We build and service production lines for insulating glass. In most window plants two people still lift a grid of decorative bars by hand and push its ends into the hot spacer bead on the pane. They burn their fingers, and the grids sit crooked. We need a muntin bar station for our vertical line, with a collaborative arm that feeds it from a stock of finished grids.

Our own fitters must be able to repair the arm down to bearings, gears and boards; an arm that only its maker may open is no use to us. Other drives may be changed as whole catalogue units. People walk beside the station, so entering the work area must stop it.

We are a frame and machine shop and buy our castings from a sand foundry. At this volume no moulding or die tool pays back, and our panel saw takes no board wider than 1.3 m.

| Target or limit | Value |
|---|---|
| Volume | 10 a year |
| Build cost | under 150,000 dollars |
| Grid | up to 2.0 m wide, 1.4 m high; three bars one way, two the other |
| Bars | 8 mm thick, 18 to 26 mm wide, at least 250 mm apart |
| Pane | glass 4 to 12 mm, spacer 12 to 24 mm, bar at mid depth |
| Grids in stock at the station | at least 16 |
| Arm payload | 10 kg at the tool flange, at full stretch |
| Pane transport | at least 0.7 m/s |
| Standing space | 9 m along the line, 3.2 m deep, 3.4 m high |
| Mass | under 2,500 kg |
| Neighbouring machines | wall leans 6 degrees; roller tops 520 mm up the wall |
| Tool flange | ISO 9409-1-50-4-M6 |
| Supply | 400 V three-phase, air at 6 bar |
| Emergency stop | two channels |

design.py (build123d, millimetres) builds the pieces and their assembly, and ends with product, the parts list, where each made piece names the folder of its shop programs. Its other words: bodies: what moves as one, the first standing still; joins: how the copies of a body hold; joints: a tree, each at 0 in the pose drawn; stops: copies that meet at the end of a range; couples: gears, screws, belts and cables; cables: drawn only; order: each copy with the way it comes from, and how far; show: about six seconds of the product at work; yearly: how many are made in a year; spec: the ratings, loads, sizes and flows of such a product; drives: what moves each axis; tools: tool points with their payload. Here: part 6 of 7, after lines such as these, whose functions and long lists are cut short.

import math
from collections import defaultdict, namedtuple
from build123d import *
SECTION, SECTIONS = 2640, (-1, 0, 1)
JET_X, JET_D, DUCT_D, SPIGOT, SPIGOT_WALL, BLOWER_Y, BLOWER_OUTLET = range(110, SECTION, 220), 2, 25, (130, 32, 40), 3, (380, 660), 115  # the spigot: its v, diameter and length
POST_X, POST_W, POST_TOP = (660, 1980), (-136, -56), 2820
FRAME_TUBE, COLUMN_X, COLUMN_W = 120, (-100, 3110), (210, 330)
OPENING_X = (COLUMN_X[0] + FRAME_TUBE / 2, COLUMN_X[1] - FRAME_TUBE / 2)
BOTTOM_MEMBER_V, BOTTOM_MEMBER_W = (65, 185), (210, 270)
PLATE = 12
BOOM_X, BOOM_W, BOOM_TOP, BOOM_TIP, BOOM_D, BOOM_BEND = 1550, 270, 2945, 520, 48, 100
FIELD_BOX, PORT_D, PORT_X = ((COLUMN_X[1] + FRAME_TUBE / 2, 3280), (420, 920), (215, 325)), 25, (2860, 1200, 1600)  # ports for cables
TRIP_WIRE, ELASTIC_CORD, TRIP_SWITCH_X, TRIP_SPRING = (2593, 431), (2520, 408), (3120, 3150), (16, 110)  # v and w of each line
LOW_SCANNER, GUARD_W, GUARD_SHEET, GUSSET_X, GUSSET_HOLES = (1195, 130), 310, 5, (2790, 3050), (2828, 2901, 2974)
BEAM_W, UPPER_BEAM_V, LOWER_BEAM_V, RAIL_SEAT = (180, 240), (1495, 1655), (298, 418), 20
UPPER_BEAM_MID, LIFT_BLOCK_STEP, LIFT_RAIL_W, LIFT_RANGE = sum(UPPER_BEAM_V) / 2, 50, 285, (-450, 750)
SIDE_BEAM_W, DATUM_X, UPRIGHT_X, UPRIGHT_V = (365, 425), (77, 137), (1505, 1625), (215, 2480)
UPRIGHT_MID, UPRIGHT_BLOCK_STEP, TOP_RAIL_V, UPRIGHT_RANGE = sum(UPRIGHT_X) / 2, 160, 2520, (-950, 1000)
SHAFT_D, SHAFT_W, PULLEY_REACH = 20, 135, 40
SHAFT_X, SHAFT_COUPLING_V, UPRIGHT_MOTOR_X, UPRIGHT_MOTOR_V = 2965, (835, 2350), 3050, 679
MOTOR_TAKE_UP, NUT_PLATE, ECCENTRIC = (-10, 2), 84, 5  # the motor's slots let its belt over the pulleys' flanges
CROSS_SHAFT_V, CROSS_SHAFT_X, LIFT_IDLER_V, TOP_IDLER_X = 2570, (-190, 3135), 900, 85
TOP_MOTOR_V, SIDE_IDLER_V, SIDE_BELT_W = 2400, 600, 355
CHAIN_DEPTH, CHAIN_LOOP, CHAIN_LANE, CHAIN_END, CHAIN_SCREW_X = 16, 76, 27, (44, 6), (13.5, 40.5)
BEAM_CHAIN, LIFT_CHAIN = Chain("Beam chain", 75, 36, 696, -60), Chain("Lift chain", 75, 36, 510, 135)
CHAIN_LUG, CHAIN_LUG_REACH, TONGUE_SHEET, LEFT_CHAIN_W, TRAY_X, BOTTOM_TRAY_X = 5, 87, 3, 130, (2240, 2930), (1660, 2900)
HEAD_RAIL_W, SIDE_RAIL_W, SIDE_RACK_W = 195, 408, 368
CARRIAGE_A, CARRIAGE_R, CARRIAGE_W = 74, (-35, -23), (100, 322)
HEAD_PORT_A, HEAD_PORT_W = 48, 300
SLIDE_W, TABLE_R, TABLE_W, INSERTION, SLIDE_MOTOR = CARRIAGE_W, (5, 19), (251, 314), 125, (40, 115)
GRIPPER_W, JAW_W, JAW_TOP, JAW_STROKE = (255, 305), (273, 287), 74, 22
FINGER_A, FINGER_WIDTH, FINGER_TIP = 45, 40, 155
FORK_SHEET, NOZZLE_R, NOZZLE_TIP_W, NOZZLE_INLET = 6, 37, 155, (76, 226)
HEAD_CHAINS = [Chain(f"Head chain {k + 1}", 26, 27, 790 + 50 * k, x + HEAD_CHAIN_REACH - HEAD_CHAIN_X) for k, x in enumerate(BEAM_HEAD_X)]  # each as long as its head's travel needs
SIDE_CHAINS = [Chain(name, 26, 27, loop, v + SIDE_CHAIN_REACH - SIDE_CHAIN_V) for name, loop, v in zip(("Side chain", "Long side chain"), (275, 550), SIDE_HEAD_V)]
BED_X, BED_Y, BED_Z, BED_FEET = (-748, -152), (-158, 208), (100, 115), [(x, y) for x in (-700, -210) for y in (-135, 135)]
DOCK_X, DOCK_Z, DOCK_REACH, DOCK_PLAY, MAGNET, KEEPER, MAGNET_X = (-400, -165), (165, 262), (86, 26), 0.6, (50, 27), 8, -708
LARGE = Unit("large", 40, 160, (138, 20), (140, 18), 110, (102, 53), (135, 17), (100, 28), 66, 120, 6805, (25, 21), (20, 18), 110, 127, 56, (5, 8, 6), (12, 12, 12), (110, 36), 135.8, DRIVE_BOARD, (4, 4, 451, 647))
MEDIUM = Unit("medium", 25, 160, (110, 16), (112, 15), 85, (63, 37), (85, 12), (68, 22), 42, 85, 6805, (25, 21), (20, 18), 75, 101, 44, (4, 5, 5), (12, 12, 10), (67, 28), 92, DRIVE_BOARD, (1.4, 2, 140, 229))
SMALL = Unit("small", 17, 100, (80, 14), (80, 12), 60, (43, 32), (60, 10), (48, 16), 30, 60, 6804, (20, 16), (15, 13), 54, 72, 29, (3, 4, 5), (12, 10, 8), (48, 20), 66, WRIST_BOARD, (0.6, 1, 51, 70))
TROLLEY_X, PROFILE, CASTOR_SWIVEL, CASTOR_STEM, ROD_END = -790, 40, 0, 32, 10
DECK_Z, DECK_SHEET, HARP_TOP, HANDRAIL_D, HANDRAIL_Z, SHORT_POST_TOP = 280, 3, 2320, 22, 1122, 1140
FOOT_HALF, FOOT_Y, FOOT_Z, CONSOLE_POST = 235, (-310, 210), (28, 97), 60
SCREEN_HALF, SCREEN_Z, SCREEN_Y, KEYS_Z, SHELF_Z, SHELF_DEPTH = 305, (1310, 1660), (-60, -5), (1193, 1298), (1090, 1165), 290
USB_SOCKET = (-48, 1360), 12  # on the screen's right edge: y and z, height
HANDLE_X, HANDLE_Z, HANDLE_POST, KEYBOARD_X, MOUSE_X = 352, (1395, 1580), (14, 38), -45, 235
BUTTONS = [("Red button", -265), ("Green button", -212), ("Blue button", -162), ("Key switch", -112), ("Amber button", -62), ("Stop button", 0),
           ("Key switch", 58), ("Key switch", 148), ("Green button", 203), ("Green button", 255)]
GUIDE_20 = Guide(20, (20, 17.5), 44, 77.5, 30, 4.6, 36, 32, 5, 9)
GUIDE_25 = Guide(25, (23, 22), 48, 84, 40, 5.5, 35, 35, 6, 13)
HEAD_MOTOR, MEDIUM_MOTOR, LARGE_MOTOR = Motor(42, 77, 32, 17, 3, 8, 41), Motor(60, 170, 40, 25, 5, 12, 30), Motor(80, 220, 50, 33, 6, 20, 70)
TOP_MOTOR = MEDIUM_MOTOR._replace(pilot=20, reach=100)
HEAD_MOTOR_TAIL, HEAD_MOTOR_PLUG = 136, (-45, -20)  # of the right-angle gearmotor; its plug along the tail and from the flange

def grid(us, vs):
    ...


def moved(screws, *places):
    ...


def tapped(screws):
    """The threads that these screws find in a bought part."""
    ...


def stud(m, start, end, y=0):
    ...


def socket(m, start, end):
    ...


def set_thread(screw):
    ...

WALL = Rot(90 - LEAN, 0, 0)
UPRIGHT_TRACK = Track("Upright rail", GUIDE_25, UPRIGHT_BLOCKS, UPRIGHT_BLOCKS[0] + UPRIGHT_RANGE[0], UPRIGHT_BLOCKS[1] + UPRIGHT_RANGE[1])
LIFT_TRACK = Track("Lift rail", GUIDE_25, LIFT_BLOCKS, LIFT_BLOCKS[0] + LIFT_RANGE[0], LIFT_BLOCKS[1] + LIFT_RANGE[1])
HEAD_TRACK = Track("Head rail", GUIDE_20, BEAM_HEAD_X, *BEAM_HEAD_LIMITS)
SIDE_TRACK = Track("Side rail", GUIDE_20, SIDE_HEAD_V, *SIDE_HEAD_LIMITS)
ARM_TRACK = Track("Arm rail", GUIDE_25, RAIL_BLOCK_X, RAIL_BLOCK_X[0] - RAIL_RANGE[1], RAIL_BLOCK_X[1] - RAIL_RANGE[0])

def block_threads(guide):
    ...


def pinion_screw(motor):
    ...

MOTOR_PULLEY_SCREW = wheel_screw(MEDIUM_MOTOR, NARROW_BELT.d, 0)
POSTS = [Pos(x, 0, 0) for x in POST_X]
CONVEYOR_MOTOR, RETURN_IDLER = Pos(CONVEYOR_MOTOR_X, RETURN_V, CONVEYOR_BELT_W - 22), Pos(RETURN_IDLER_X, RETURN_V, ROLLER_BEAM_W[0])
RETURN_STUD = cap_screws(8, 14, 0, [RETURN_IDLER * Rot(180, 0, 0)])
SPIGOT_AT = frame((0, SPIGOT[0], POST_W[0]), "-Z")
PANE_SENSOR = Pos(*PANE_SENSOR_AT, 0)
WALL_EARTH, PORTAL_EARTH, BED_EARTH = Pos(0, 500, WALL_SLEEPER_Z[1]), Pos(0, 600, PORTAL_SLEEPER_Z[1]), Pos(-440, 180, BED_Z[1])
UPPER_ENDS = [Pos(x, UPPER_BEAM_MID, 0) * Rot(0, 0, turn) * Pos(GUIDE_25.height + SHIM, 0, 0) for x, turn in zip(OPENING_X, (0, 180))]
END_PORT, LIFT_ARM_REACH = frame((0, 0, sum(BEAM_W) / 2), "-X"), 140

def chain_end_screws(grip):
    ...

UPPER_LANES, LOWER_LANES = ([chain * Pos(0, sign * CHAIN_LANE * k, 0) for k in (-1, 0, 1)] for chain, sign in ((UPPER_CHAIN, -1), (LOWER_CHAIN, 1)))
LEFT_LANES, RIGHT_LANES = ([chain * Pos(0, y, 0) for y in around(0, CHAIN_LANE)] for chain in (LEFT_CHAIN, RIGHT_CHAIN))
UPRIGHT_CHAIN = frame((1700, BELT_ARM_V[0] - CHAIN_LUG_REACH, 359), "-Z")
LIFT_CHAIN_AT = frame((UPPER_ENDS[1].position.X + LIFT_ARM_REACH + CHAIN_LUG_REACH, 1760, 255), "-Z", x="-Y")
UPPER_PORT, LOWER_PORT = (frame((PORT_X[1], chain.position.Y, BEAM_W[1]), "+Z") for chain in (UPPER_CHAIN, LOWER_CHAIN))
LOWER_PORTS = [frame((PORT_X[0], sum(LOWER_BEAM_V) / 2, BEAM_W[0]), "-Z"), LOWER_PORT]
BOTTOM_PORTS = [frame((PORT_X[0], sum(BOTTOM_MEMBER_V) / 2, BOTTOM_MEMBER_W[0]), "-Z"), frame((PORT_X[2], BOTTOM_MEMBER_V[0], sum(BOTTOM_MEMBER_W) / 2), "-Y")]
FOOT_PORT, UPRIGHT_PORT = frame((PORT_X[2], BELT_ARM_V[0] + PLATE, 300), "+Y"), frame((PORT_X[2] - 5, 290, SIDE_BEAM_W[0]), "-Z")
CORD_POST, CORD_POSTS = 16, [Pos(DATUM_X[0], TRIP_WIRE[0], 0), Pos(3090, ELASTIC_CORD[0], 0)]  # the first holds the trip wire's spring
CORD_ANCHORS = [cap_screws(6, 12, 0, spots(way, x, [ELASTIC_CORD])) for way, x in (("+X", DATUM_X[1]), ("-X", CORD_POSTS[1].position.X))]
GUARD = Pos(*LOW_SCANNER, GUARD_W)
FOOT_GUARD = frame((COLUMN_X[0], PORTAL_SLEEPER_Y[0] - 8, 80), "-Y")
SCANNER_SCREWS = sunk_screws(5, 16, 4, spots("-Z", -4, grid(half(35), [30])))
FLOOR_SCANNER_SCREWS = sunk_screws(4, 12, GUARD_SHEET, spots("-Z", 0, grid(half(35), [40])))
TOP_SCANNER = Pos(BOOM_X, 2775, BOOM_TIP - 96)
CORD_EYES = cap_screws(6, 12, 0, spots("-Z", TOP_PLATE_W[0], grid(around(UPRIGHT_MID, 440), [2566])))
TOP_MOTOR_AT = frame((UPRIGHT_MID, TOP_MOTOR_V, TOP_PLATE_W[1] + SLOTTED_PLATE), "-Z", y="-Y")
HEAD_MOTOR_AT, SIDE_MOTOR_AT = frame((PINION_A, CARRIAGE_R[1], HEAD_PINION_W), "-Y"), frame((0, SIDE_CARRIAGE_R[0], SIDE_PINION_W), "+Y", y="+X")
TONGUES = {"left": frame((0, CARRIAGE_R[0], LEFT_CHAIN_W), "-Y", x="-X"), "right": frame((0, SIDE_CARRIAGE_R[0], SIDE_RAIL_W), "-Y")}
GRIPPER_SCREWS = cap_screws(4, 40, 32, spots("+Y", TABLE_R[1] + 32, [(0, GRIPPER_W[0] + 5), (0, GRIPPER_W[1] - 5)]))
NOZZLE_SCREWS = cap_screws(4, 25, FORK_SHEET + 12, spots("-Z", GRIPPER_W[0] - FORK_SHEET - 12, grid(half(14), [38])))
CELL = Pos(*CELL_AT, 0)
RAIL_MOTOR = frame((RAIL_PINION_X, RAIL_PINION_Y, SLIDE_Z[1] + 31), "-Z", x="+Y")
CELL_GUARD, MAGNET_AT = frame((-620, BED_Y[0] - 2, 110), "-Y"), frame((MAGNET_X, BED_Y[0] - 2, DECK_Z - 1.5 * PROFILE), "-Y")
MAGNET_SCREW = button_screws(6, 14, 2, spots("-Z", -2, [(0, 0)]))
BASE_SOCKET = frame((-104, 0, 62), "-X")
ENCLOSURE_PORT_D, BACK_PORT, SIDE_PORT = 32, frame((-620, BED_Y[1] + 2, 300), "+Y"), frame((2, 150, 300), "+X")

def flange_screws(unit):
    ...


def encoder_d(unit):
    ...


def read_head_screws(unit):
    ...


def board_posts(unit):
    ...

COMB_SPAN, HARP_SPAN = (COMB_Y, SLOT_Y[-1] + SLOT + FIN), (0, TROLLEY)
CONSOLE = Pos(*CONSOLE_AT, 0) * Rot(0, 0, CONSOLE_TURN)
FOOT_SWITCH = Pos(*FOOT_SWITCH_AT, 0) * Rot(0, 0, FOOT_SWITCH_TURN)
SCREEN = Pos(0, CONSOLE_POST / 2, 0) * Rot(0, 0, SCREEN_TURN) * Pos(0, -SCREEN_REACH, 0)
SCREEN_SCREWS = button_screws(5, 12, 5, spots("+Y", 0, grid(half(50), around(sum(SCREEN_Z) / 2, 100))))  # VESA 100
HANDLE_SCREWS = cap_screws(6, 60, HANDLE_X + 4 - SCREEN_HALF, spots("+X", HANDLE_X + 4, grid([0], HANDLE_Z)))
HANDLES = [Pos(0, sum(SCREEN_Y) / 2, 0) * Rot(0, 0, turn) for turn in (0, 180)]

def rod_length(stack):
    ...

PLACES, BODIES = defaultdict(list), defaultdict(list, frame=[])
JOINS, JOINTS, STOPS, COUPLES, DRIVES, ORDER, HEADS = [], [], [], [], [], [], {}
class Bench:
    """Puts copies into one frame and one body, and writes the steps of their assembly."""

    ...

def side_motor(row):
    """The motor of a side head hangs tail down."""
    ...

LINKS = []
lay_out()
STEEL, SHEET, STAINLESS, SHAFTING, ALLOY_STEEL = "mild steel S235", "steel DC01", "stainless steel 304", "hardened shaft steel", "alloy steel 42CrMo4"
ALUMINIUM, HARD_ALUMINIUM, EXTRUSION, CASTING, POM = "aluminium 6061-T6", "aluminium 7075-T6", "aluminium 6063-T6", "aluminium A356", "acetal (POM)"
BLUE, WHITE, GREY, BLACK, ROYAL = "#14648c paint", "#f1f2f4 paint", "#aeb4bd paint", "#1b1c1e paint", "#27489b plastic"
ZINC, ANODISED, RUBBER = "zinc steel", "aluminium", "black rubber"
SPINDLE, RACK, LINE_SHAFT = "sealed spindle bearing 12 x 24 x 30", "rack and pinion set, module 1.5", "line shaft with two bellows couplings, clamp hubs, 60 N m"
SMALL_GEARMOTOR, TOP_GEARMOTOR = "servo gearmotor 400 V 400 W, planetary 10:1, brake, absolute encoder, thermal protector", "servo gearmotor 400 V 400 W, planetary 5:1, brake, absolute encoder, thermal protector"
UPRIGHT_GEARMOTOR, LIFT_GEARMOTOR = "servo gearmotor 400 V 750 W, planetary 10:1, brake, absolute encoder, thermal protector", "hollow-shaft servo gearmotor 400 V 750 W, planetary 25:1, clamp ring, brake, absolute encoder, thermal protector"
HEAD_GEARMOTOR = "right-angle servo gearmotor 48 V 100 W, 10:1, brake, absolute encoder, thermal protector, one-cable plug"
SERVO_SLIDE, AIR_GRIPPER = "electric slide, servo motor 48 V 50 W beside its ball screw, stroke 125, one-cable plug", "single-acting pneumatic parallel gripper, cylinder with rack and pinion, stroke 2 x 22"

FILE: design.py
TOOL_GRIPPER, SCANNER, PANEL_PC = "two-finger gripper, servo motor with planetary gearbox, 24 V 15 W", "safety laser scanner, 24 V 5 W", "24 inch touch panel PC, 24 V 60 W"
FLANGE_BEARING = "two-bolt flange bearing unit, bore 20, with a concentric clamp collar"
BUTTON_THREAD = stud(22, 0, -42)
CHAIN_THREADS = [thread for x in CHAIN_SCREW_X for thread in socket(5, (x, 0, 0), (x, 0, 6))]
SCREW_STANDARDS = {"Cap screw": "ISO4762", "Button screw": "ISO7380", "Countersunk screw": "ISO10642", "Set screw": "ISO4026"}


def guide(track):
    return f"profile rail guide {track.guide.size} with ball blocks, {track.name.lower()}"


def crossed_rollers(unit):
    return f"crossed roller bearing {unit.bearing[0]} x {unit.bearing[1]}"


def reducer(unit):
    return f"strain wave reducer set, size {unit.size}, {unit.ratio}:1"


def torque_motor(unit):
    return f"frameless torque motor {unit.stator[0]} x {unit.stator[1]}, 48 V"


def brake(unit):
    return f"spring-applied brake {unit.brake}, {unit.torques[1]} N m, 48 V, with disc and two-flat hub"


def read_head(unit):
    return f"two-sided read head for absolute multipole rings {encoder_d(unit)}, with non-volatile turn counter, SPI, 3.3 V"


def made(material, finish):
    return {"material": material, "finish": finish}


def bought(name, material, finish, grams=None, threads=None, **words):
    return {"bought": name, "material": material, "finish": finish, **({"grams": grams} if grams else {}), **({"threads": threads} if threads else {}), **words}


PIECES = {
    # wall and conveyor
    "Wall sleeper": made(STEEL, WHITE),
    "Wall post": made(STEEL, WHITE),
    "Wall strut": made(STEEL, WHITE),
    "Wall rail": made(STEEL, WHITE),
    "Beam pad": made(STEEL, WHITE),
    "Skirt lug": made(STEEL, WHITE),
    "Hose spigot": made(STEEL, WHITE),
    "Tie bar": made(STEEL, ZINC),
    "Wide lower panel": made("MDF", WHITE),
    "Wide upper panel": made("MDF", WHITE),
    "Middle lower panel": made("MDF", WHITE),
    "Middle upper panel": made("MDF", WHITE),
    "Narrow lower panel": made("MDF", WHITE),
    "Narrow upper panel": made("MDF", WHITE),
    "Ledge": made("MDF", WHITE),
    "Skirt": made(SHEET, WHITE),
    "Roller beam": made(ALUMINIUM, ANODISED),
    "Roller core": made(ALUMINIUM, ANODISED),
    "Motor shelf": made(ALUMINIUM, ANODISED),
    "Guide strip": made(STAINLESS, "stainless steel"),
    "Belt guide": made(POM, "white plastic"),
    "Short belt cover": made(SHEET, WHITE),
    "Belt cover": made(SHEET, WHITE),
    "Cover end": made(POM, "white plastic"),
    "Shelf spacer": made(ALUMINIUM, ANODISED),
    "Roller tread": made(POM, "#3a3532 plastic"),
    "Spindle bearing": bought(SPINDLE, "steel", "steel"),
    "Spindle": bought(SPINDLE, "steel", "steel"),
    "Guide wheel": bought("stud guide wheel 44, polyurethane tread, M8", "plastic", "#8e2a22 plastic", 110, threads=stud(8, 0, -12)),
    "Pane sensor": bought("diffuse light sensor 32 x 20 x 18, 24 V", "plastic", "black plastic", 25),
    "Rail plug": bought("tube plug 60 x 40, airtight", "rubber", "white plastic"),
    "Post plug": bought("tube plug 60 x 80, airtight", "rubber", "white plastic"),
    "Blower": bought("side-channel blower 400 V 0.55 kW, 70 m3/h at 100 mbar, with filter, relief valve, thermal protector and two outlets 32", "aluminium", "light grey paint", 11000),
    "Earth lug": bought("ring terminal M6 with serrated face, 6 mm2", "copper", "tin"),
    "Conveyor belt": bought("toothed belt 12 T5, endless", "rubber", RUBBER),
    "Motor pulley": bought("timing pulley T5, 20 teeth, two flanges, bore 12 with keyway, tapped M4", "steel", "steel", threads=set_thread(MOTOR_PULLEY_SCREW)),
    "Narrow pulley": bought("timing pulley T5, 20 teeth, two flanges, bore 12", "aluminium", "aluminium"),
    "Return idler stud": bought("idler pulley 31 on a stud M8", "steel", "steel", threads=stud(8, 0, RETURN_STUD.length)),
    "Small gearmotor": bought(SMALL_GEARMOTOR, "aluminium", BLACK, 2200),
    "Small gearmotor output": bought(SMALL_GEARMOTOR, "steel", "steel"),
    "Levelling foot": bought("levelling foot 50, M16", "steel", ZINC, threads=stud(16, 14, 105)),
    "Short levelling foot": bought("levelling foot 50, M16, short", "steel", ZINC, threads=stud(16, 14, 78)),
    "Tall levelling foot": bought("levelling foot 50, M16, long", "steel", ZINC, threads=stud(16, 14, 140)),
    # portal
    "Portal sleeper": made(STEEL, BLUE),
    "Column": made(STEEL, BLUE),
    "Top member": made(STEEL, BLUE),
    "Bottom member": made(STEEL, BLUE),
    "Bearing bracket": made(STEEL, BLUE),
    "Bearing hanger": made(STEEL, BLUE),
    "Idler bracket": made(STEEL, BLUE),
    "Lift motor bracket": made(STEEL, BLUE),
    "Upright motor bracket": made(STEEL, BLUE),
    "Draw lug": made(STEEL, BLUE),
    "Lifting pad": made(STEEL, BLUE),
    "Gusset": made(STEEL, BLUE),
    "Lift chain bracket": made(STEEL, BLUE),
    "Scanner block": made(STEEL, BLUE),
    "Scanner plate": made(STEEL, BLUE),
    "Buffer lug": made(STEEL, BLUE),
    "Datum beam": made(STEEL, BLUE),
    "Cord post": made(STEEL, BLUE),
    "Top stub": made(STEEL, BLUE),
    "Bottom stub": made(STEEL, BLUE),
    "Cover arm": made(STEEL, BLUE),
    "Left cover bar": made(STEEL, BLUE),
    "Left column cover": made(SHEET, WHITE),
    "Left plinth cover": made(SHEET, BLUE),
    "Right cover bar": made(STEEL, BLUE),
    "Right column cover": made(SHEET, WHITE),
    "Right plinth cover": made(SHEET, BLUE),
    "Corner cover": made(SHEET, BLUE),
    "Scanner canopy": made(SHEET, BLUE),
    "Cable tray": made(STAINLESS, "stainless steel"),
    "Short cable tray": made(STAINLESS, "stainless steel"),
    "Scanner guard": made(SHEET, BLACK),
    "Boom": made(STEEL, WHITE),
    "Boom foot": made(STEEL, WHITE),
    "Boom pad": made(STEEL, WHITE),
    "Field box": bought("terminal box 400 V 16 A with plug, cable entry plates, air regulator and 20 valves 3/2, 24 V", "steel", "light grey paint", 6500),
    "Trip switch": bought("rope-pull emergency stop switch, two channels, 24 V", "aluminium", "#f2c511 paint", 450),
    "Trip spring": bought("tension spring for a trip wire, in a sleeve with stud M6", "steel", ZINC, 90, threads=stud(6, 0, -12)),
    "Lifting ring": bought("swivel lifting ring M16", "steel", BLUE, threads=stud(16, 3, 25)),
    "Floor scanner": bought("compact safety laser scanner, 24 V 4 W", "aluminium", BLACK, 700, threads=tapped(FLOOR_SCANNER_SCREWS)),
    "Top scanner": bought(SCANNER, "aluminium", "#f2c511 paint", 1300, threads=tapped(SCANNER_SCREWS)),
    "Top scanner window": bought(SCANNER, "plastic", "black plastic", 150),
    # beams and their drives
    "Upper beam": made(STEEL, BLUE),
    "Upper end plate": made(STEEL, BLUE),
    "Lift arm": made(STEEL, BLUE),
    "Lower beam": made(STEEL, BLUE),
    "Lower end plate": made(STEEL, BLUE),
    "Chain block": made(STEEL, BLUE),
    "Chain post": made(STEEL, BLUE),
    "Upright beam": made(STEEL, BLUE),
    "Top plate": made(STEEL, BLUE),
    "Foot plate": made(STEEL, BLUE),
    "Belt arm": made(STEEL, BLUE),
    "Belt jaw": made(STEEL, BLUE),
    "Chain bar": made(STEEL, BLUE),
    "Chain lug": made(STEEL, BLUE),
    "Chain seat": made(STEEL, BLUE),
    "Upright pad": made(STEEL, BLUE),
    "Trim strip": made(ALUMINIUM, BLUE),
    "Shim": made(STAINLESS, "stainless steel"),
    "Chain ledge": made(SHEET, BLUE),
    "Rail seat": made(ALUMINIUM, ANODISED),
    "Top spacer": made(ALUMINIUM, ANODISED),
    "Jack block": made(ALUMINIUM, ANODISED),
    "Tension plate": made(STEEL, ZINC),
    "Nut plate": made(STEEL, ZINC),
    "Upright cover": made(SHEET, WHITE),
    "Wide belt clamp": made(ALUMINIUM, ANODISED),
    "Narrow belt clamp": made(ALUMINIUM, ANODISED),
    "Lower stub shaft": made(SHAFTING, "steel"),
    "Upper stub shaft": made(SHAFTING, "steel"),
    "Cross shaft": made(SHAFTING, "steel"),
    "Upright rail": bought(guide(UPRIGHT_TRACK), "steel", "steel"),
    "Upright rail block": bought(guide(UPRIGHT_TRACK), "steel", "steel", threads=tapped(block_threads(GUIDE_25))),
    "Lift rail": bought(guide(LIFT_TRACK), "steel", "steel"),
    "Lift rail block": bought(guide(LIFT_TRACK), "steel", "steel", threads=tapped(block_threads(GUIDE_25))),
    "Head rail": bought(guide(HEAD_TRACK), "steel", "steel"),
    "Head rail block": bought(guide(HEAD_TRACK), "steel", "steel", threads=tapped(block_threads(GUIDE_20))),
    "Side rail": bought(guide(SIDE_TRACK), "steel", "steel"),
    "Side rail block": bought(guide(SIDE_TRACK), "steel", "steel", threads=tapped(block_threads(GUIDE_20))),
    "Arm rail": bought(guide(ARM_TRACK), "steel", "steel"),
    "Arm rail block": bought(guide(ARM_TRACK), "steel", "steel", threads=tapped(block_threads(GUIDE_25))),
    "Grommet 25 x 3": bought("cable bush 25 / 23 for a 3 mm wall", "rubber", RUBBER),
    "Grommet 25 x 5": bought("cable bush 25 / 23 for a 5 mm wall", "rubber", RUBBER),
    "Grommet 25 x 6": bought("cable bush 25 / 23 for a 6 mm wall", "rubber", RUBBER),
    "Grommet 25 x 12": bought("cable bush 25 / 23 for a 12 mm wall", "rubber", RUBBER),
    "Grommet 32 x 2": bought("cable bush 32 / 30 for a 2 mm wall", "rubber", RUBBER),
    "Boom plug": bought("tube plug 48 with a cable hole", "rubber", "white plastic"),
    "Buffer": bought("rubber buffer 25 x 28 with M6 stud", "rubber", RUBBER, threads=stud(6, 0, -8)),
    "Stop post": bought("stop bolt M6, steel core in a polyurethane sleeve 25 x 28", "steel", RUBBER, 60, threads=stud(6, 0, -8)),
    "End buffer": bought("cellular polyurethane buffer 35 x 40, 50 J, stud M8", "rubber", RUBBER, threads=stud(8, 0, -12)),
    "Flange bearing": bought(FLANGE_BEARING, "steel", "dark grey paint"),
    "Flange bearing insert": bought(FLANGE_BEARING, "steel", "steel"),
    "Wide pulley": bought("timing pulley AT10, 20 teeth, with a keyless clamp bush, bore 20, 290 N m", "steel", "steel"),
    "Line shaft": bought(LINE_SHAFT, "aluminium", WHITE),
    "Line shaft coupling": bought(LINE_SHAFT, "aluminium", BLACK),
    "Wide idler stud": bought("idler pulley 62 on a stud M12, 5 eccentric", "steel", "steel", threads=stud(12, PLATE - 2, PLATE + 14, ECCENTRIC)),
    "Wide idler": bought("idler pulley 62 on a stud M12, 5 eccentric", "aluminium", "aluminium"),
    "Narrow idler stud": bought("idler pulley 31 on a stud M8", "steel", "steel", threads=stud(8, 55, 70)),
    "Narrow idler": bought("idler pulley 31 on a stud M8", "aluminium", "aluminium"),
    "Motor belt": bought("toothed belt 32 AT10 / 370, endless", "rubber", "#d9dbdc rubber"),
    "Bottom belt": bought("toothed belt 32 AT10, bottom, cut to length", "rubber", "#d9dbdc rubber"),
    "Top belt": bought("toothed belt 32 AT10, top, cut to length", "rubber", "#d9dbdc rubber"),
    "Lift belt": bought("toothed belt 32 AT10, lift, cut to length", "rubber", "#d9dbdc rubber"),
    "Side belt": bought("toothed belt 12 T5, side, endless", "rubber", RUBBER),
    "Upright gearmotor": bought(UPRIGHT_GEARMOTOR, "aluminium", BLACK, 4800),
    "Upright gearmotor output": bought(UPRIGHT_GEARMOTOR, "steel", "steel"),
    "Lift gearmotor": bought(LIFT_GEARMOTOR, "aluminium", BLACK, 5200),
    "Lift gearmotor output": bought(LIFT_GEARMOTOR, "steel", "steel"),
    "Top gearmotor": bought(TOP_GEARMOTOR, "aluminium", BLACK, 2400),
    "Top gearmotor output": bought(TOP_GEARMOTOR, "steel", "steel"),
    "Beam chain": bought("cable chain 75 wide, upright beam", "plastic", "black plastic", threads=CHAIN_THREADS),
    "Lift chain": bought("cable chain 75 wide, upper beam", "plastic", "black plastic", threads=CHAIN_THREADS),
    "Head chain 1": bought("cable chain 26 wide, head 1", "plastic", "black plastic"),
    "Head chain 2": bought("cable chain 26 wide, head 2", "plastic", "black plastic"),
    "Head chain 3": bought("cable chain 26 wide, head 3", "plastic", "black plastic"),
    "Side chain": bought("cable chain 26 wide, side head 1", "plastic", "black plastic", threads=CHAIN_THREADS),
    "Long side chain": bought("cable chain 26 wide, side head 2", "plastic", "black plastic", threads=CHAIN_THREADS),
    "Chain end": bought("end bracket for a cable chain 26 wide, two inserts M4", "plastic", "black plastic", threads=tapped(chain_end_screws(0)._replace(length=4.4))),
    "Wide chain end": bought("end bracket for a cable chain 75 wide", "plastic", "black plastic"),
    "Cord eye": bought("eye bolt M6", "steel", ZINC, threads=stud(6, 0, -12)),
    # heads
    "Head carriage": made(ALUMINIUM, ANODISED),
    "Side carriage": made(ALUMINIUM, ANODISED),
    "Head spacer": made(ALUMINIUM, ANODISED),
    "Belt finger": made(ALUMINIUM, ANODISED),
    "Finger": made(POM, "white plastic"),
    "Bead nozzle": made("PA12", "white plastic"),
    "Sensor fork": made(ALUMINIUM, ANODISED),
    "Head hood": made(SHEET, WHITE),
    "Upper chain plate": made(SHEET, ZINC),
    "Lower chain plate": made(SHEET, ZINC),
    "Chain tongue": made(SHEET, ZINC),
    "Head buffer": bought("stop screw M6 with rubber tip", "steel", ZINC, threads=stud(6, 0, -10)),
    "Head gearmotor": bought(HEAD_GEARMOTOR, "aluminium", BLACK, 1000),
    "Head gearmotor output": bought(HEAD_GEARMOTOR, "steel", "steel"),
    "Beam rack": bought(RACK, "steel", "blackened steel"),
    "Side rack": bought(RACK, "steel", "blackened steel"),
    "Head pinion": bought(RACK, "steel", "blackened steel", threads=set_thread(pinion_screw(HEAD_MOTOR))),
    "Arm rack": bought(RACK, "steel", "blackened steel"),
    "Rail pinion": bought(RACK, "steel", "blackened steel", threads=set_thread(pinion_screw(MEDIUM_MOTOR))),
    "Insertion slide": bought(SERVO_SLIDE, "aluminium", "aluminium"),
    "Insertion table": bought(SERVO_SLIDE, "aluminium", "aluminium", threads=tapped(GRIPPER_SCREWS)),
    "Gripper": bought(AIR_GRIPPER, "aluminium", "aluminium", threads=tapped(NOZZLE_SCREWS)),
    "Gripper jaw": bought(AIR_GRIPPER, "steel", "steel", threads=socket(5, (FINGER_A, JAW_TOP, 0), (FINGER_A, JAW_TOP - 10, 0))),
    "Glass sensor": bought("light distance sensor M4, 24 V", "plastic", "black plastic", threads=stud(4, 0, -18)),
    # rail unit
    "Rail bed": made(STEEL, WHITE),
    "Arm slide": made(ALUMINIUM, ANODISED),
    "Rail motor plate": made(ALUMINIUM, ANODISED),
    "Slide stop": made(ALUMINIUM, ANODISED),
    "Outrigger": made(STEEL, BLUE),
    "Pedestal tube": made(STEEL, BLUE),
    "Pedestal top": made(STEEL, BLUE),
    "Pedestal foot": made(STEEL, BLUE),
    "Motor post": made(ALUMINIUM, ANODISED),
    "Enclosure front": made(SHEET, WHITE),
    "Enclosure back": made(SHEET, WHITE),
    "Enclosure side": made(SHEET, WHITE),
    "Tail cover": made(SHEET, WHITE),
    "Tail end": made(SHEET, WHITE),
    "Dock": made(SHEET, ZINC),
    "Holding magnet": bought("holding magnet 50, 24 V 5 W, 500 N, with a sensor for its keeper", "steel", ZINC, threads=tapped(MAGNET_SCREW)),
    "Stop box": bought("emergency stop button in a box, two channels, 24 V", "plastic", "#f2c511 plastic", 250),
    "Floor anchor": bought("bonded floor anchor M12", "steel", ZINC, threads=stud(12, 0, BED_Z[1] + 15)),
    "Rigid castor": bought("rigid castor 100", "steel", ZINC),
    "Rigid castor wheel": bought("rigid castor 100", "plastic", "#d5d8da plastic"),
    # arm
    "Arm base": made(CASTING, GREY),
    "Shoulder": made(CASTING, GREY),
    "Lower arm": made(CASTING, GREY),
    "Elbow": made(CASTING, GREY),
    "Forearm": made(CASTING, WHITE),
    "Wrist": made(CASTING, WHITE),
    "Tool flange": made(ALUMINIUM, "#8d9297 paint"),
    "Tool adapter": made(ALUMINIUM, "#8d9297 paint"),
    "Axis 2 cap": made("PA12", GREY),
    "Axis 3 cap": made("PA12", GREY),
    "Axis 4 cap": made("PA12", WHITE),
    "Axis 5 cap": made("PA12", WHITE),
    "Axis 6 cap": made("PA12", WHITE),
    "Axis 2 O-ring": bought("O-ring 137 x 1.5, NBR", "rubber NBR", RUBBER),
    "Axis 3 O-ring": bought("O-ring 107 x 1.5, NBR", "rubber NBR", RUBBER),
    "Axis 4 O-ring": bought("O-ring 89 x 1.5, NBR", "rubber NBR", RUBBER),
    "Axis 5 O-ring": bought("O-ring 81 x 1.5, NBR", "rubber NBR", RUBBER),
    "Axis 6 O-ring": bought("O-ring 73 x 1.5, NBR", "rubber NBR", RUBBER),
    "Grey plug": bought("ribbed sealing plug 6.6, grey", "rubber", "#aeb4bd plastic"),
    "White plug": bought("ribbed sealing plug 6.6, white", "rubber", "#f1f2f4 plastic"),
    "Tool dowel": bought("dowel pin ISO 8734, 6 x 12", "steel", "steel"),
    "Large output flange": made(HARD_ALUMINIUM, "aluminium"),
    "Large motor housing": made(HARD_ALUMINIUM, "aluminium"),
    "Large end plate": made(HARD_ALUMINIUM, "aluminium"),
    "Large torque sensor": made(ALLOY_STEEL, "steel"),
    "Large rotor shaft": made(ALLOY_STEEL, "steel"),
    "Large cable tube": made(ALUMINIUM, "aluminium"),
    "Large output bearing outer": bought(crossed_rollers(LARGE), "steel", "steel"),
    "Large output bearing inner": bought(crossed_rollers(LARGE), "steel", "steel"),
    "Large flexspline": bought(reducer(LARGE), "steel", "steel", threads=tapped(flange_screws(LARGE))),
    "Large circular spline": bought(reducer(LARGE), "steel", "steel"),
    "Large wave generator": bought(reducer(LARGE), "steel", "steel"),
    "Large stator": bought(torque_motor(LARGE), "steel", "copper"),
    "Large rotor": bought(torque_motor(LARGE), "steel", "steel"),
    "Large brake": bought(brake(LARGE), "steel", "blackened steel", threads=tapped(board_posts(LARGE)) + tapped(read_head_screws(LARGE))),
    "Large brake disc": bought(brake(LARGE), "steel", "steel"),
    "Large seal": bought(f"lip seal {LARGE.race - 2} x {LARGE.bearing[0]} x 7", "rubber", RUBBER),
    "Medium output flange": made(HARD_ALUMINIUM, "aluminium"),
    "Medium motor housing": made(HARD_ALUMINIUM, "aluminium"),
    "Medium end plate": made(HARD_ALUMINIUM, "aluminium"),
    "Medium torque sensor": made(ALLOY_STEEL, "steel"),
    "Medium rotor shaft": made(ALLOY_STEEL, "steel"),
    "Medium cable tube": made(ALUMINIUM, "aluminium"),
    "Medium output bearing outer": bought(crossed_rollers(MEDIUM), "steel", "steel"),
    "Medium output bearing inner": bought(crossed_rollers(MEDIUM), "steel", "steel"),
    "Medium flexspline": bought(reducer(MEDIUM), "steel", "steel", threads=tapped(flange_screws(MEDIUM))),
    "Medium circular spline": bought(reducer(MEDIUM), "steel", "steel"),
    "Medium wave generator": bought(reducer(MEDIUM), "steel", "steel"),
    "Medium stator": bought(torque_motor(MEDIUM), "steel", "copper"),
    "Medium rotor": bought(torque_motor(MEDIUM), "steel", "steel"),
    "Medium brake": bought(brake(MEDIUM), "steel", "blackened steel", threads=tapped(board_posts(MEDIUM)) + tapped(read_head_screws(MEDIUM))),
    "Medium brake disc": bought(brake(MEDIUM), "steel", "steel"),
    "Medium seal": bought(f"lip seal {MEDIUM.race - 2} x {MEDIUM.bearing[0]} x 7", "rubber", RUBBER),
    "Small output flange": made(HARD_ALUMINIUM, "aluminium"),
    "Small motor housing": made(HARD_ALUMINIUM, "aluminium"),
    "Small end plate": made(HARD_ALUMINIUM, "aluminium"),
    "Small torque sensor": made(ALLOY_STEEL, "steel"),
    "Small rotor shaft": made(ALLOY_STEEL, "steel"),
    "Small cable tube": made(ALUMINIUM, "aluminium"),
    "Small output bearing outer": bought(crossed_rollers(SMALL), "steel", "steel"),
    "Small output bearing inner": bought(crossed_rollers(SMALL), "steel", "steel"),
    "Small flexspline": bought(reducer(SMALL), "steel", "steel", threads=tapped(flange_screws(SMALL))),
    "Small circular spline": bought(reducer(SMALL), "steel", "steel"),
    "Small wave generator": bought(reducer(SMALL), "steel", "steel"),
    "Small stator": bought(torque_motor(SMALL), "steel", "copper"),
    "Small rotor": bought(torque_motor(SMALL), "steel", "steel"),
    "Small brake": bought(brake(SMALL), "steel", "blackened steel", threads=tapped(board_posts(SMALL)) + tapped(read_head_screws(SMALL))),
    "Small brake disc": bought(brake(SMALL), "steel", "steel"),
    "Small seal": bought(f"lip seal {SMALL.race - 2} x {SMALL.bearing[0]} x 7", "rubber", RUBBER),
    "Bearing 6805 outer": {"bought": "BEARING 6805"},
    "Bearing 6805 inner": {"bought": "BEARING 6805"},
    "Bearing 6804 outer": {"bought": "BEARING 6804"},
    "Bearing 6804 inner": {"bought": "BEARING 6804"},
    "Motor encoder ring 25": bought("absolute multipole encoder ring on a steel back, bore 25, motor", "steel", "blackened steel"),
    "Output encoder ring 20": bought("absolute multipole encoder ring on a steel back, bore 20, output", "steel", "blackened steel"),
    "Encoder read head 25": bought(read_head(LARGE), "plastic", "black plastic"),
    "Motor encoder ring 20": bought("absolute multipole encoder ring on a steel back, bore 20, motor", "steel", "blackened steel"),
    "Output encoder ring 15": bought("absolute multipole encoder ring on a steel back, bore 15, output", "steel", "blackened steel"),
    "Encoder read head 20": bought(read_head(SMALL), "plastic", "black plastic"),
    "Board post": bought("hex standoff M3 x 12", "brass", "brass", threads=stud(3, 0, -5) + socket(3, (0, 0, 12), (0, 0, 5))),
    "Drive board": made("FR4", "green plastic"),
    "Wrist board": made("FR4", "green plastic"),
    "Base socket": bought("hybrid connector M23 with plug, thread M25 x 1.5, 48 V 30 A, 60 A for 5 s", "brass", "nickel", 120, threads=stud(25, 0, -16)),
    "Base strap": bought("cable strap 16 wide, base", "rubber", RUBBER),
    "Lower arm strap A": bought("cable strap 16 wide, lower arm A", "rubber", RUBBER),
    "Forearm strap A": bought("cable strap 16 wide, forearm A", "rubber", RUBBER),
    "Lower arm strap B": bought("cable strap 16 wide, lower arm B", "rubber", RUBBER),
    "Forearm strap B": bought("cable strap 16 wide, forearm B", "rubber", RUBBER),
    "Tool gripper": bought(TOOL_GRIPPER, "aluminium", "#dfe3e6 paint", 620),
    "Tool finger": bought(TOOL_GRIPPER, "aluminium", "#5b6670 paint", 80),
    # trolley
    "End beam": made(EXTRUSION, ANODISED),
    "Deck beam": made(EXTRUSION, ANODISED),
    "Harp post": made(EXTRUSION, ANODISED),
    "Short post": made(EXTRUSION, ANODISED),
    "Harp rail": made(EXTRUSION, ANODISED),
    "Handrail": made(ALUMINIUM, ANODISED),
    "Deck": made("aluminium 5052-H32", ANODISED),
    "Blue divider": made("PVC", ROYAL),
    "White divider": made("PVC", "white plastic"),
    "Comb fin": made(POM, ROYAL),
    "Comb spacer": made(POM, "white plastic"),
    "Comb rod": bought("threaded rod M8, comb", "steel", ZINC, threads=stud(8, 0, -rod_length(COMB_SPAN))),
    "Harp rod": bought("threaded rod M8, harp", "steel", ZINC, threads=stud(8, 0, -rod_length(HARP_SPAN))),
    "End cap": bought("profile end cap 40 x 80", "plastic", "black plastic"),
    "Bow handle": bought("bow handle 130, two holes 6.6", "aluminium", "aluminium"),
    "Handrail grip": bought("push-on grip 34 x 170 for a 22 bar", "plastic", "#d5d8da plastic"),
    "Keeper": bought("keeper plate 50 for a holding magnet", "steel", ZINC),
    "Slot nut": bought("slot 8 nut M6", "steel", ZINC, threads=socket(6, (0, 0, -4.3), (0, 0, -10.5))),
    "Swivel castor": bought("swivel castor 100 with brake, stem M12", "steel", ZINC, threads=stud(12, DECK_Z - 2 * PROFILE, DECK_Z - 2 * PROFILE + 30)),
    "Swivel castor wheel": bought("swivel castor 100 with brake, stem M12", "plastic", "#6d7378 plastic"),
    "Dark grid": bought("muntin grid, dark", "aluminium", "#26282c paint", prop=True),
    "White grid": bought("muntin grid, white", "aluminium", WHITE, prop=True),
    "Narrow grid": bought("muntin grid, narrow", "aluminium", WHITE, prop=True),
    # console and foot switch
    "Foot weight": made(STEEL, WHITE),
    "Console post": made(STEEL, WHITE),
    "Console foot": made(SHEET, WHITE),
    "Foot cheek": made(SHEET, WHITE),
    "Shelf": made(SHEET, WHITE),
    "Shelf cheek": made(SHEET, WHITE),
    "Screen plate": made(STEEL, WHITE),
    "Screen lug": made(STEEL, WHITE),
    "Shelf arm": made(STEEL, WHITE),
    "Key box": made(SHEET, BLACK),
    "Key box end": made(SHEET, BLACK),
    "Handle": made(ALUMINIUM, BLACK),
    "Handle post": made(ALUMINIUM, BLACK),
    "Panel PC": bought(PANEL_PC, "aluminium", BLACK, 9000, threads=tapped(SCREEN_SCREWS) + tapped(moved(HANDLE_SCREWS, *HANDLES))),
    "Touch screen": bought(PANEL_PC, "glass", "#cfe3ea plastic"),
    "Red button": bought("lit push button 22 mm, red, 24 V", "plastic", "#c62828 plastic", threads=BUTTON_THREAD),
    "Green button": bought("lit push button 22 mm, green, 24 V", "plastic", "#1f9d62 plastic", threads=BUTTON_THREAD),
    "Blue button": bought("lit push button 22 mm, blue, 24 V", "plastic", "#2878c8 plastic", threads=BUTTON_THREAD),
    "Amber button": bought("lit push button 22 mm, amber, 24 V", "plastic", "#ef8a1c plastic", threads=BUTTON_THREAD),
    "Stop button": bought("emergency stop button 22 mm, two channels, 24 V", "plastic", "#c62828 plastic", threads=BUTTON_THREAD),
    "Key switch": bought("key switch 22 mm, 24 V", "plastic", "#9a9da0 plastic", threads=BUTTON_THREAD),
    "Clinch nut": bought("self-clinching nut M4", "steel", ZINC, threads=socket(4, (0, 0, -1.9), (0, 0, 2.5))),
    "Button ring nut": bought("ring nut M22 x 1", "plastic", "black plastic", threads=socket(22, (0, 0, 0), (0, 0, 6))),
    "Keyboard": bought("USB keyboard", "plastic", "black plastic", 700),
    "Mouse": bought("USB mouse", "plastic", "black plastic", 100),
    "Foot switch": bought("guarded foot switch, 24 V", "aluminium", "#a8202c paint"),
    "Foot switch pedal": bought("guarded foot switch, 24 V", "plastic", "black plastic", 300),
    # nuts and screws
    "Nut M5": {"bought": "ISO4032 M5"},
    "Nut M6": {"bought": "ISO4032 M6"},
    "Nut M8": {"bought": "ISO4032 M8"},
    "Nut M12": {"bought": "ISO4032 M12"},
    "Nut M16": {"bought": "ISO4032 M16"},
}
PIECES = {name: piece if "bought" in piece else {"folder": name.lower().replace(" ", "_"), **piece} for name, piece in PIECES.items()}
PIECES |= {name: {"bought": f"{standard} {name.split()[-1]}", "finish": ZINC} for name in PLACES for kind, standard in SCREW_STANDARDS.items() if name.startswith(kind)}

# ================================================================ cables and hoses
CABLES = []
ORANGE, GREEN, BLACK_SHEATH = "#e8702a plastic", "#3f9b52 plastic", "black rubber"
HEAD_LEADS = POWER, SIGNAL, AIR = (6, ORANGE), (5, GREEN), (5, "#2f8fd0 plastic")
NOZZLE_HOSE, AIR_HOSE, EARTH = (6, AIR[1]), (38, "grey rubber"), (4, "#b5c827 plastic")
MOTOR_LEADS, SENSOR_LEAD, SENSOR_WIRE, TRUNK = ((9, ORANGE), (7, GREEN)), (5, BLACK_SHEATH), (3, BLACK_SHEATH), ((3.5, "red plastic"), (3.5, BLACK_SHEATH), (3.5, GREEN))
LANE, CHAIN_LIFT, BOX_X, BOX_V, BOX_W = 5.6, 9.5, FIELD_BOX[0][0], FIELD_BOX[1], FIELD_BOX[2]
GROUND, PORTAL, UPPER, UPRIGHT = Bench(Location()), Bench(WALL), Bench(WALL, "upper beam"), Bench(WALL, "upright beam")

def lead(kind, *stretches, bend=4):
    """A cable along straight legs, whose corners are rounded to `bend` diameters. Each stretch is a bench and its points there."""
    way = [(bench.body, Vector(bench.point(*point))) for bench, *points in stretches for point in points]
    legs = [b - a for (_, a), (_, b) in zip(way, way[1:])]
    room = [0.49 * leg.length * (1 + (k in (0, len(legs) - 1))) for k, leg in enumerate(legs)]
    through = [(*way[0], legs[0])]
    for k, (body, point) in enumerate(way[1:-1]):
        before, after = legs[k].normalized(), legs[k + 1].normalized()
        cut = min(bend * kind[0] * math.tan(math.radians(before.get_angle(after)) / 2), *room[k:k + 2])
        through += [(body, point - before * cut, before), (body, point + after * cut, after)] if cut > 1 else [(body, point, after)]
    through.append((*way[-1], legs[-1]))
    CABLES.append({"d": kind[0], "finish": kind[1], "through": [[body, [round(c, 2) for c in point], [round(c, 4) for c in leg.normalized()]] for body, point, leg in through]})


def back(*stretches):
    return [(bench, *points[::-1]) for bench, *points in stretches[::-1]]


def strand(k, bench, *points):
    """One of nine cables that run side by side, whichever way the bundle turns."""
    return bench, *[Vector(point) + 5.5 * Vector(k % 3 - 1, k // 3 - 1, (k + k // 3) % 3 - 1) for point in points]


def through_chain(bench, place, chain, lane):
    xs, zs = (-12, chain.loop - CHAIN_LIFT, chain.loop - CHAIN_LIFT, chain.moving_end + 20), (CHAIN_LIFT, CHAIN_LIFT, CHAIN_LOOP - CHAIN_LIFT, CHAIN_LOOP - CHAIN_LIFT)
    return bench.at(place), *[(x, lane * LANE, z) for x, z in zip(xs, zs)]


def out_of_chain(body, place, chain, lane):
    return Bench(WALL * place, body), (chain.moving_end - 15, lane * LANE, CHAIN_LOOP - CHAIN_LIFT)


def port_a(kind):
    return {POWER: HEAD_PORT_A, SIGNAL: 3 - HEAD_PORT_A, AIR: -3 - HEAD_PORT_A}[kind]


def into_head(head, kind):
    """Through the carriage: to the travel motor's plug, to the slide's, or by a rolling loop to the gripper's port."""
    a, w, r = port_a(kind), HEAD_PORT_W, CARRIAGE_R[1]
    if kind is AIR:
        return (head, (a, -55, w), (a, 0, w), (-68, 24, w - 30), (-68, 24, 160)), (head.at(body=f"{head.body} insertion"), (-36, 40, 160), (-36, 40, 280), (-26, 40, 280))
    if kind is SIGNAL:
        return [(head, (a, -55, w), (a, r + 20, w), (a, r + 20, SLIDE_W[0] + SLIDE_MOTOR[1]))]
    plug = (HEAD_MOTOR_AT * Pos(0, *HEAD_MOTOR_PLUG)).position
    return [(head, (a, -55, w), (a, -8, w), (27.5, -8, 280), (27.5, -8, 222), (plug.X, -8, plug.Z), (plug.X, plug.Y + 6, plug.Z))]


def into_side_head(row, number, kind):
    """From the chain's end, along the carriage, to the motor behind it or to the ports."""
    head, up = HEADS[f"{row} head {number}"], 1 if row == "right" else -1
    a, r = up * (HEAD_PORT_A + 6 - 5 * HEAD_LEADS.index(kind)), TONGUES[row].position.Y - 18.5
    start = (a, r, (RIGHT_LANES if up > 0 else LEFT_LANES)[number - 1].position.Z)
    if kind is POWER:
        plug = (side_motor(row) * Pos(0, *HEAD_MOTOR_PLUG)).position
        return [(head, start, (a, r, 322), *[(a, plug.Y, 322)] * (up < 0), (plug.X, plug.Y + 2, 322), (plug.X, plug.Y + 2, plug.Z - 12), (plug.X, plug.Y - 6, plug.Z))]
    return (head, start, *[(a, r, HEAD_PORT_W), (a, -75, HEAD_PORT_W), (port_a(kind), -75, HEAD_PORT_W)] * (up > 0)), *into_head(head, kind)


def bottom_feed(k):
    """From the field box, along inside the bottom member and out at its underside."""
    (x0, v0, _), (x1, v1, w1) = (port.position for port in BOTTOM_PORTS)
    return strand(k, PORTAL, (BOX_X + 25, BOX_V[0] + 6, 235), (BOX_X + 25, v0, 235), (BOX_X + 25, v0, 150), (x0, v0, 150), (x0, v0, w1), (x1, v0, w1), (x1, v1 - 25, w1))


def upright_feed(k):
    """On from there, through the chain and up through the foot plate."""
    (x, v, w), (port_x, port_v, port_w) = UPRIGHT_CHAIN.position, FOOT_PORT.position
    rise = strand(k, PORTAL, (x - 60, BOTTOM_MEMBER_V[0] - 25, w - CHAIN_LIFT), (x - 60, v, w - CHAIN_LIFT))
    return [bottom_feed(k), rise, through_chain(PORTAL, UPRIGHT_CHAIN, BEAM_CHAIN, 3 - k), out_of_chain(UPRIGHT.body, UPRIGHT_CHAIN, BEAM_CHAIN, 3 - k),
            strand(k, UPRIGHT, (port_x, v + 40, port_w), (port_x, port_v + 20, port_w))]


def upper_feed(k):
    """From the field box, through the hanging chain, between the column and the lift arm, and along inside the upper beam."""
    (x, v, w), (end, _, middle), port = LIFT_CHAIN_AT.position, (UPPER_ENDS[1] * END_PORT).position, UPPER_PORT.position
    lane, row, gap = x + (k - 4) * LANE, UPPER_BEAM_MID + (k - 4) * LANE, BEAM_W[0] + 15
    return [(PORTAL, (lane, BOX_V[1], w + 45), (lane, v + 50, w + 45), (lane, v + 50, w - CHAIN_LIFT)), through_chain(PORTAL, LIFT_CHAIN_AT, LIFT_CHAIN, 4 - k),
            out_of_chain(UPPER.body, LIFT_CHAIN_AT, LIFT_CHAIN, 4 - k), (UPPER, (lane, row + 110, gap), (BOX_X - 40, row + 110, gap), (OPENING_X[1] - 5, row, gap)),
            strand(k, UPPER, (end + 18, UPPER_BEAM_MID, middle), (port.X, port.Y, middle), (port.X, port.Y, port.Z + 16))]


def lower_feed(k):
    (x0, v0, w0), (x1, v1, w1) = (port.position for port in LOWER_PORTS)
    return [strand(k, PORTAL, (BOX_X + 25, 440, BOX_W[0] + 6), (BOX_X + 25, 440, 60), (BOX_X + 25, v0, 60), (x0, v0, 60), (x0, v0, w1 - 18), (x1, v1, w0 + 18), (x1, v1, w1 + 16))]


def wire_heads():
    for k, (number, kind) in enumerate(grid((1, 2, 3), HEAD_LEADS)):
        for row, beam, lanes, feed in (("upper", UPPER, UPPER_LANES, upper_feed), ("lower", PORTAL, LOWER_LANES, lower_feed)):
            head, chain, place, lane = HEADS[f"{row} head {number}"], HEAD_CHAINS[number - 1], lanes[number - 1], k % 3 - 1
            under_plate = Bench(WALL * place, head.body), (chain.moving_end - 45, lane * LANE, CHAIN_LOOP)
            lead(kind, *feed(k), through_chain(beam, place, chain, lane), out_of_chain(head.body, place, chain, lane), under_plate, (head, (port_a(kind), -80, BEAM_W[1] + CHAIN_LOOP)), *into_head(head, kind))
    for k, (number, kind) in enumerate(grid((1, 2), HEAD_LEADS)):
        chain, lane = SIDE_CHAINS[number - 1], k % 3 - 1
        side_chain = lambda bench, row, place: [(bench.at(place), (-750, lane * LANE, CHAIN_LIFT)), through_chain(bench, place, chain, lane), out_of_chain(f"{row} head {number}", place, chain, lane), *into_side_head(row, number, kind)]
        behind_beam = strand(k, PORTAL, (BOX_X + 75, 440, BOX_W[0] + 6), (BOX_X + 75, 440, 60), (BOX_X + 75, 315, 60), (2800, 315, 60), (2700, 325, 160), (300, 325, 160), (100, 325, LEFT_CHAIN_W), (100, 430, LEFT_CHAIN_W))
        lead(kind, behind_beam, *side_chain(PORTAL, "left", LEFT_LANES[number - 1]))
        if (number, kind) != (2, POWER):
            lead(kind, *upright_feed(k), strand(k, UPRIGHT, (PORT_X[2] + 20, 268, 345), (1740, 268, 345), (1740, 300, SIDE_RAIL_W)), *side_chain(UPRIGHT, "right", RIGHT_LANES[number - 1]))
    for n, (k, kind) in enumerate(((3, POWER), (6, SIGNAL))):
        (x, v, _), socket_w = UPRIGHT_PORT.position + Vector(10 * n - 5, 0, 0), TOP_MOTOR_AT.position.Z + 0.8 * TOP_MOTOR.length + 16 * n - 8
        lead(kind, *upright_feed(k), (UPRIGHT, (x, v, 310), (x, v, 395), (x, 2640 - 15 * n, 395), (UPRIGHT_MID, 2675 - 30 * n, 460), (UPRIGHT_MID - 15, 2640 - 30 * n, 530), (UPRIGHT_MID, 2560, socket_w), (UPRIGHT_MID, TOP_MOTOR_V + 41, socket_w)))
    for name, head in HEADS.items():
        table, (r, w) = head.at(body=f"{name} insertion"), NOZZLE_INLET
        lead(NOZZLE_HOSE, (table, (-26, 49, 266), (-62, 49, 266), (-62, 49, w), (-62, r + 18.5, w), (0, r + 18.5, w), (0, r, w)), bend=3)
        lead(SENSOR_WIRE, (table, (70, 152, 277), (70, 152, 288), (70, 75, 288)), (head, (66, 30, 305), (66, -14, 311), (24, -14, 311)))


def wire_portal():
    inside_top = lambda k, start: (PORTAL, (start, 2512, 245 + 14 * k), (BOX_X + 60, 2512, 245 + 14 * k), (BOX_X + 14, 1900, 275 + 14 * k), (BOX_X + 14, BOX_V[1], 275 + 14 * k))
    for k, kind in enumerate(MOTOR_LEADS):
        v, x = UPRIGHT_MOTOR_V - 160 - 28 * k, COLUMN_X[0] - PULLEY_REACH - 160 - 28 * k
        lead(kind, (PORTAL, (UPRIGHT_MOTOR_X + 55, v, SHAFT_W), (BOX_X + 55, v, SHAFT_W), (BOX_X + 55, v, BOX_W[0])))
        lead(kind, (PORTAL, (x, CROSS_SHAFT_V, SHAFT_W - 55), (x, CROSS_SHAFT_V, 40), (x, 2450, 40), (x, 2450, 245 + 14 * k)), inside_top(k, -200))
    scanner = PORTAL.at(TOP_SCANNER), (-25, 40, 72), (-25, 40, 120), (-55, 120, 140)
    lead((6, "#d8d6c0 plastic"), scanner, (PORTAL, (BOOM_X, BOOM_TOP, BOOM_TIP + 45), (BOOM_X, BOOM_TOP, BOOM_W + 60), (BOOM_X, BOOM_TOP - 60, BOOM_W), (BOOM_X, 2512, BOOM_W)), inside_top(2, BOOM_X + 200), bend=8)
    lead(SENSOR_LEAD, (PORTAL.at(GUARD), (56, 45, 25), (100, 45, 25), (100, -90, 25), (BOTTOM_PORTS[1].position.X - LOW_SCANNER[0] - 40, -90, -40)), *back(bottom_feed(7)))
    lead((3, "red plastic"), (PORTAL, (DATUM_X[0] + CORD_POST + TRIP_SPRING[1], *TRIP_WIRE), (TRIP_SWITCH_X[0], *TRIP_WIRE)))  # trip wire, straight through the eyes of the top plate
    left, right, *eyes = [(spot * Pos(0, 0, reach)).position for screws, reach in ((CORD_ANCHORS[0], 24), (CORD_ANCHORS[1], 24), (CORD_EYES, 13)) for spot in screws.spots]
    lead((8, "white plastic"), (PORTAL, left), (UPRIGHT, eyes[0] - Vector(25, 0, 0), eyes[1] + Vector(25, 0, 0)), (PORTAL, right))  # elastic cord, no part of the stop circuit
    x, v = BOX_X + 100, TRIP_WIRE[0] - 33
    lead(SENSOR_LEAD, (PORTAL, (TRIP_SWITCH_X[1], v, 370), (x, v, 370), (x, 2400, 320), (x, BOX_V[1], 320)))


def over_floor(k, kind, *stretches):
    """A lead that lies along the floor behind the wall, and rises into the field box."""
    x, y, z = BOX_X + 20 + 2 * k, 300 + 12 * k, kind[0] / 2
    (bench, *points), w = stretches[-1], 250 + 12 * (k % 2)
    start = bench.point(*points[-1])
    lead(kind, *stretches, (GROUND, (start[0], y, z), (x, y, z), (x, -w, z)), (PORTAL, (x, BOX_V[0], w)), bend=8)


def wire_line():
    from_lug = lambda place, run: (Bench(place), (22, 0, 3.2), (run, 0, 3.2))
    for n, index in enumerate(SECTIONS):
        wall = Bench(Pos(index * SECTION, 0, 0) * WALL)
        for k, kind in enumerate(MOTOR_LEADS):
            over_floor(3 * n + k, kind, (wall.at(CONVEYOR_MOTOR), (0, -41, -125 - 22 * k), (0, -300, -125 - 22 * k)))
        over_floor(3 * n + 2, SENSOR_LEAD, (wall.at(PANE_SENSOR), (0, 0, -20), (0, 0, -150), (0, -300, -180)))
        floor, spigot = Bench(Pos(index * SECTION, 0, 0)), lambda post: (wall.at(post * SPIGOT_AT), (0, 0, SPIGOT[2] + 60), (0, 0, SPIGOT[2]))
        lead(AIR_HOSE, (floor, (POST_X[0], BLOWER_Y[0] - SPIGOT[2], BLOWER_OUTLET), (POST_X[0], BLOWER_Y[0] - SPIGOT[2] - 40, BLOWER_OUTLET)), spigot(POSTS[0]), bend=3)
        lead(AIR_HOSE, (floor, (POST_X[0] + 28 + SPIGOT[2], BLOWER_Y[0] + 75, BLOWER_OUTLET), (POST_X[1], BLOWER_Y[0] + 75, BLOWER_OUTLET)), spigot(POSTS[1]), bend=3)
        over_floor(17 + n, (8, BLACK_SHEATH), (floor, (POST_X[0] + 65, BLOWER_Y[0] + 130, 195), (POST_X[0] + 150, BLOWER_Y[0] + 130, 195)))
        over_floor(12 + n, EARTH, from_lug(Pos(index * SECTION, 0, 0) * POSTS[1] * WALL_EARTH, 130))
    cell, base = Bench(CELL), LINKS[0].at(BASE_SOCKET)
    port = BACK_PORT.position.X
    way_out = lambda x, z=300: (cell, (port + x, 60, z), (port + x, 285, z), (port + x, 285, 6))
    slack = (cell, (-70, 150, 300), (-190, 150, 300), (-190, 60, 450), (-500, 60, 600), (-700, 60, 450))  # pays out as the slide runs
    over_floor(9, (12, BLACK_SHEATH), (base, (0, 0, 38), (0, 0, 110)), (cell.at(body="arm rail"), (0, 215, 330)), slack, way_out(-7))
    over_floor(10, MOTOR_LEADS[0], (cell.at(RAIL_MOTOR), (0, -41, -136), (0, -170, -136), (-83, -170, -110)), way_out(7))
    front = BED_Y[0] - 2
    over_floor(20, SENSOR_LEAD, (cell.at(CELL_GUARD), (56, 45, 25), (100, 45, 25), (100, -95, 25), (100, -107, -30)), (cell, (-520, 250, 3)))
    over_floor(21, SENSOR_LEAD, (cell, (MAGNET_X - MAGNET[0] / 2, front - 12, 220), (BED_X[0] - 8, front - 12, 220), (BED_X[0] - 8, front - 12, 3), (BED_X[0] - 8, 250, 3)))
    over_floor(22, SENSOR_LEAD, (cell, (BED_X[0] - 25, 165, 690), (BED_X[0] - 25, 250, 690), (BED_X[0] - 25, 250, 3)))
    over_floor(23, SENSOR_LEAD, (Bench(FOOT_GUARD), (56, 45, 25), (100, 45, 25), (100, -77, 25), (140, -77, -30)))
    over_floor(11, (7, BLACK_SHEATH), (Bench(FOOT_SWITCH), (0, 220, 30), (0, 300, 30)))
    over_floor(15, EARTH, from_lug(Pos(COLUMN_X[0], 0, 0) * PORTAL_EARTH, 130))
    over_floor(16, EARTH, from_lug(CELL * BED_EARTH, 60), (cell, (-380, 180, 309)), way_out(0, 310))


def wire_console():
    stand, screen, keys = Bench(CONSOLE), Bench(CONSOLE * SCREEN), sum(KEYS_Z) / 2
    loop = GROUND, (3770, -380, 21), (4060, -590, 21), (3840, -815, 21), (3562, -657, 21)
    lead((42, BLACK_SHEATH), (PORTAL, (BOX_X + 75, BOX_V[0], 295), (BOX_X + 75, 40, 295)), loop, (stand, (-130, FOOT_Y[1] + 170, 66), (-130, FOOT_Y[1] - 20, 66)), bend=6)
    post = lambda x: (stand, (x - 130, FOOT_Y[1] - 20, 66), (x - 130, 150, 66), (x, 110, 66), (x, 30, 66), (x, 30, keys), (x, -15, keys))
    lead((7, BLACK_SHEATH), post(5), (screen, (110, 40, keys), (110, 40, SCREEN_Z[0] + 40), (110, SCREEN_Y[1], SCREEN_Z[0] + 40)))
    lead((7, BLACK_SHEATH), post(-5), (screen, (0, 25, keys), (0, -18, keys)))
    for (_, x0), (_, x1) in zip(BUTTONS, BUTTONS[1:]):
        lead((3, "blue plastic"), (screen, (x0 + 6, -18, keys + 9), (x0 + 6, -18, keys + 24), (x1 - 6, -18, keys + 24), (x1 - 6, -18, keys + 9)), bend=3)
    for _, x in (BUTTONS[0], BUTTONS[-1]):
        beside_stop = math.copysign(6, x)
        lead((3, "blue plastic"), (screen, (x, -18, keys - 9), (x, -18, keys - 24), (beside_stop, -18, keys - 24), (beside_stop, -18, keys - 9)), bend=3)
    for k, x in enumerate((MOUSE_X, KEYBOARD_X + 150)):
        z, y = SHELF_Z[0] + 12, 90 - SHELF_DEPTH + (54, 70)[k]
        lead((3, BLACK_SHEATH), (screen, (x, y, z), (x, y + 30, z), (320, -100, 1185), (426 + 3 * k, -60, 1200), (415 + 3 * k, -50, 1285), (345, -55 + 4 * k, 1345), (SCREEN_HALF + USB_SOCKET[1], USB_SOCKET[0][0] - 3 + 6 * k, USB_SOCKET[0][1])), bend=15)
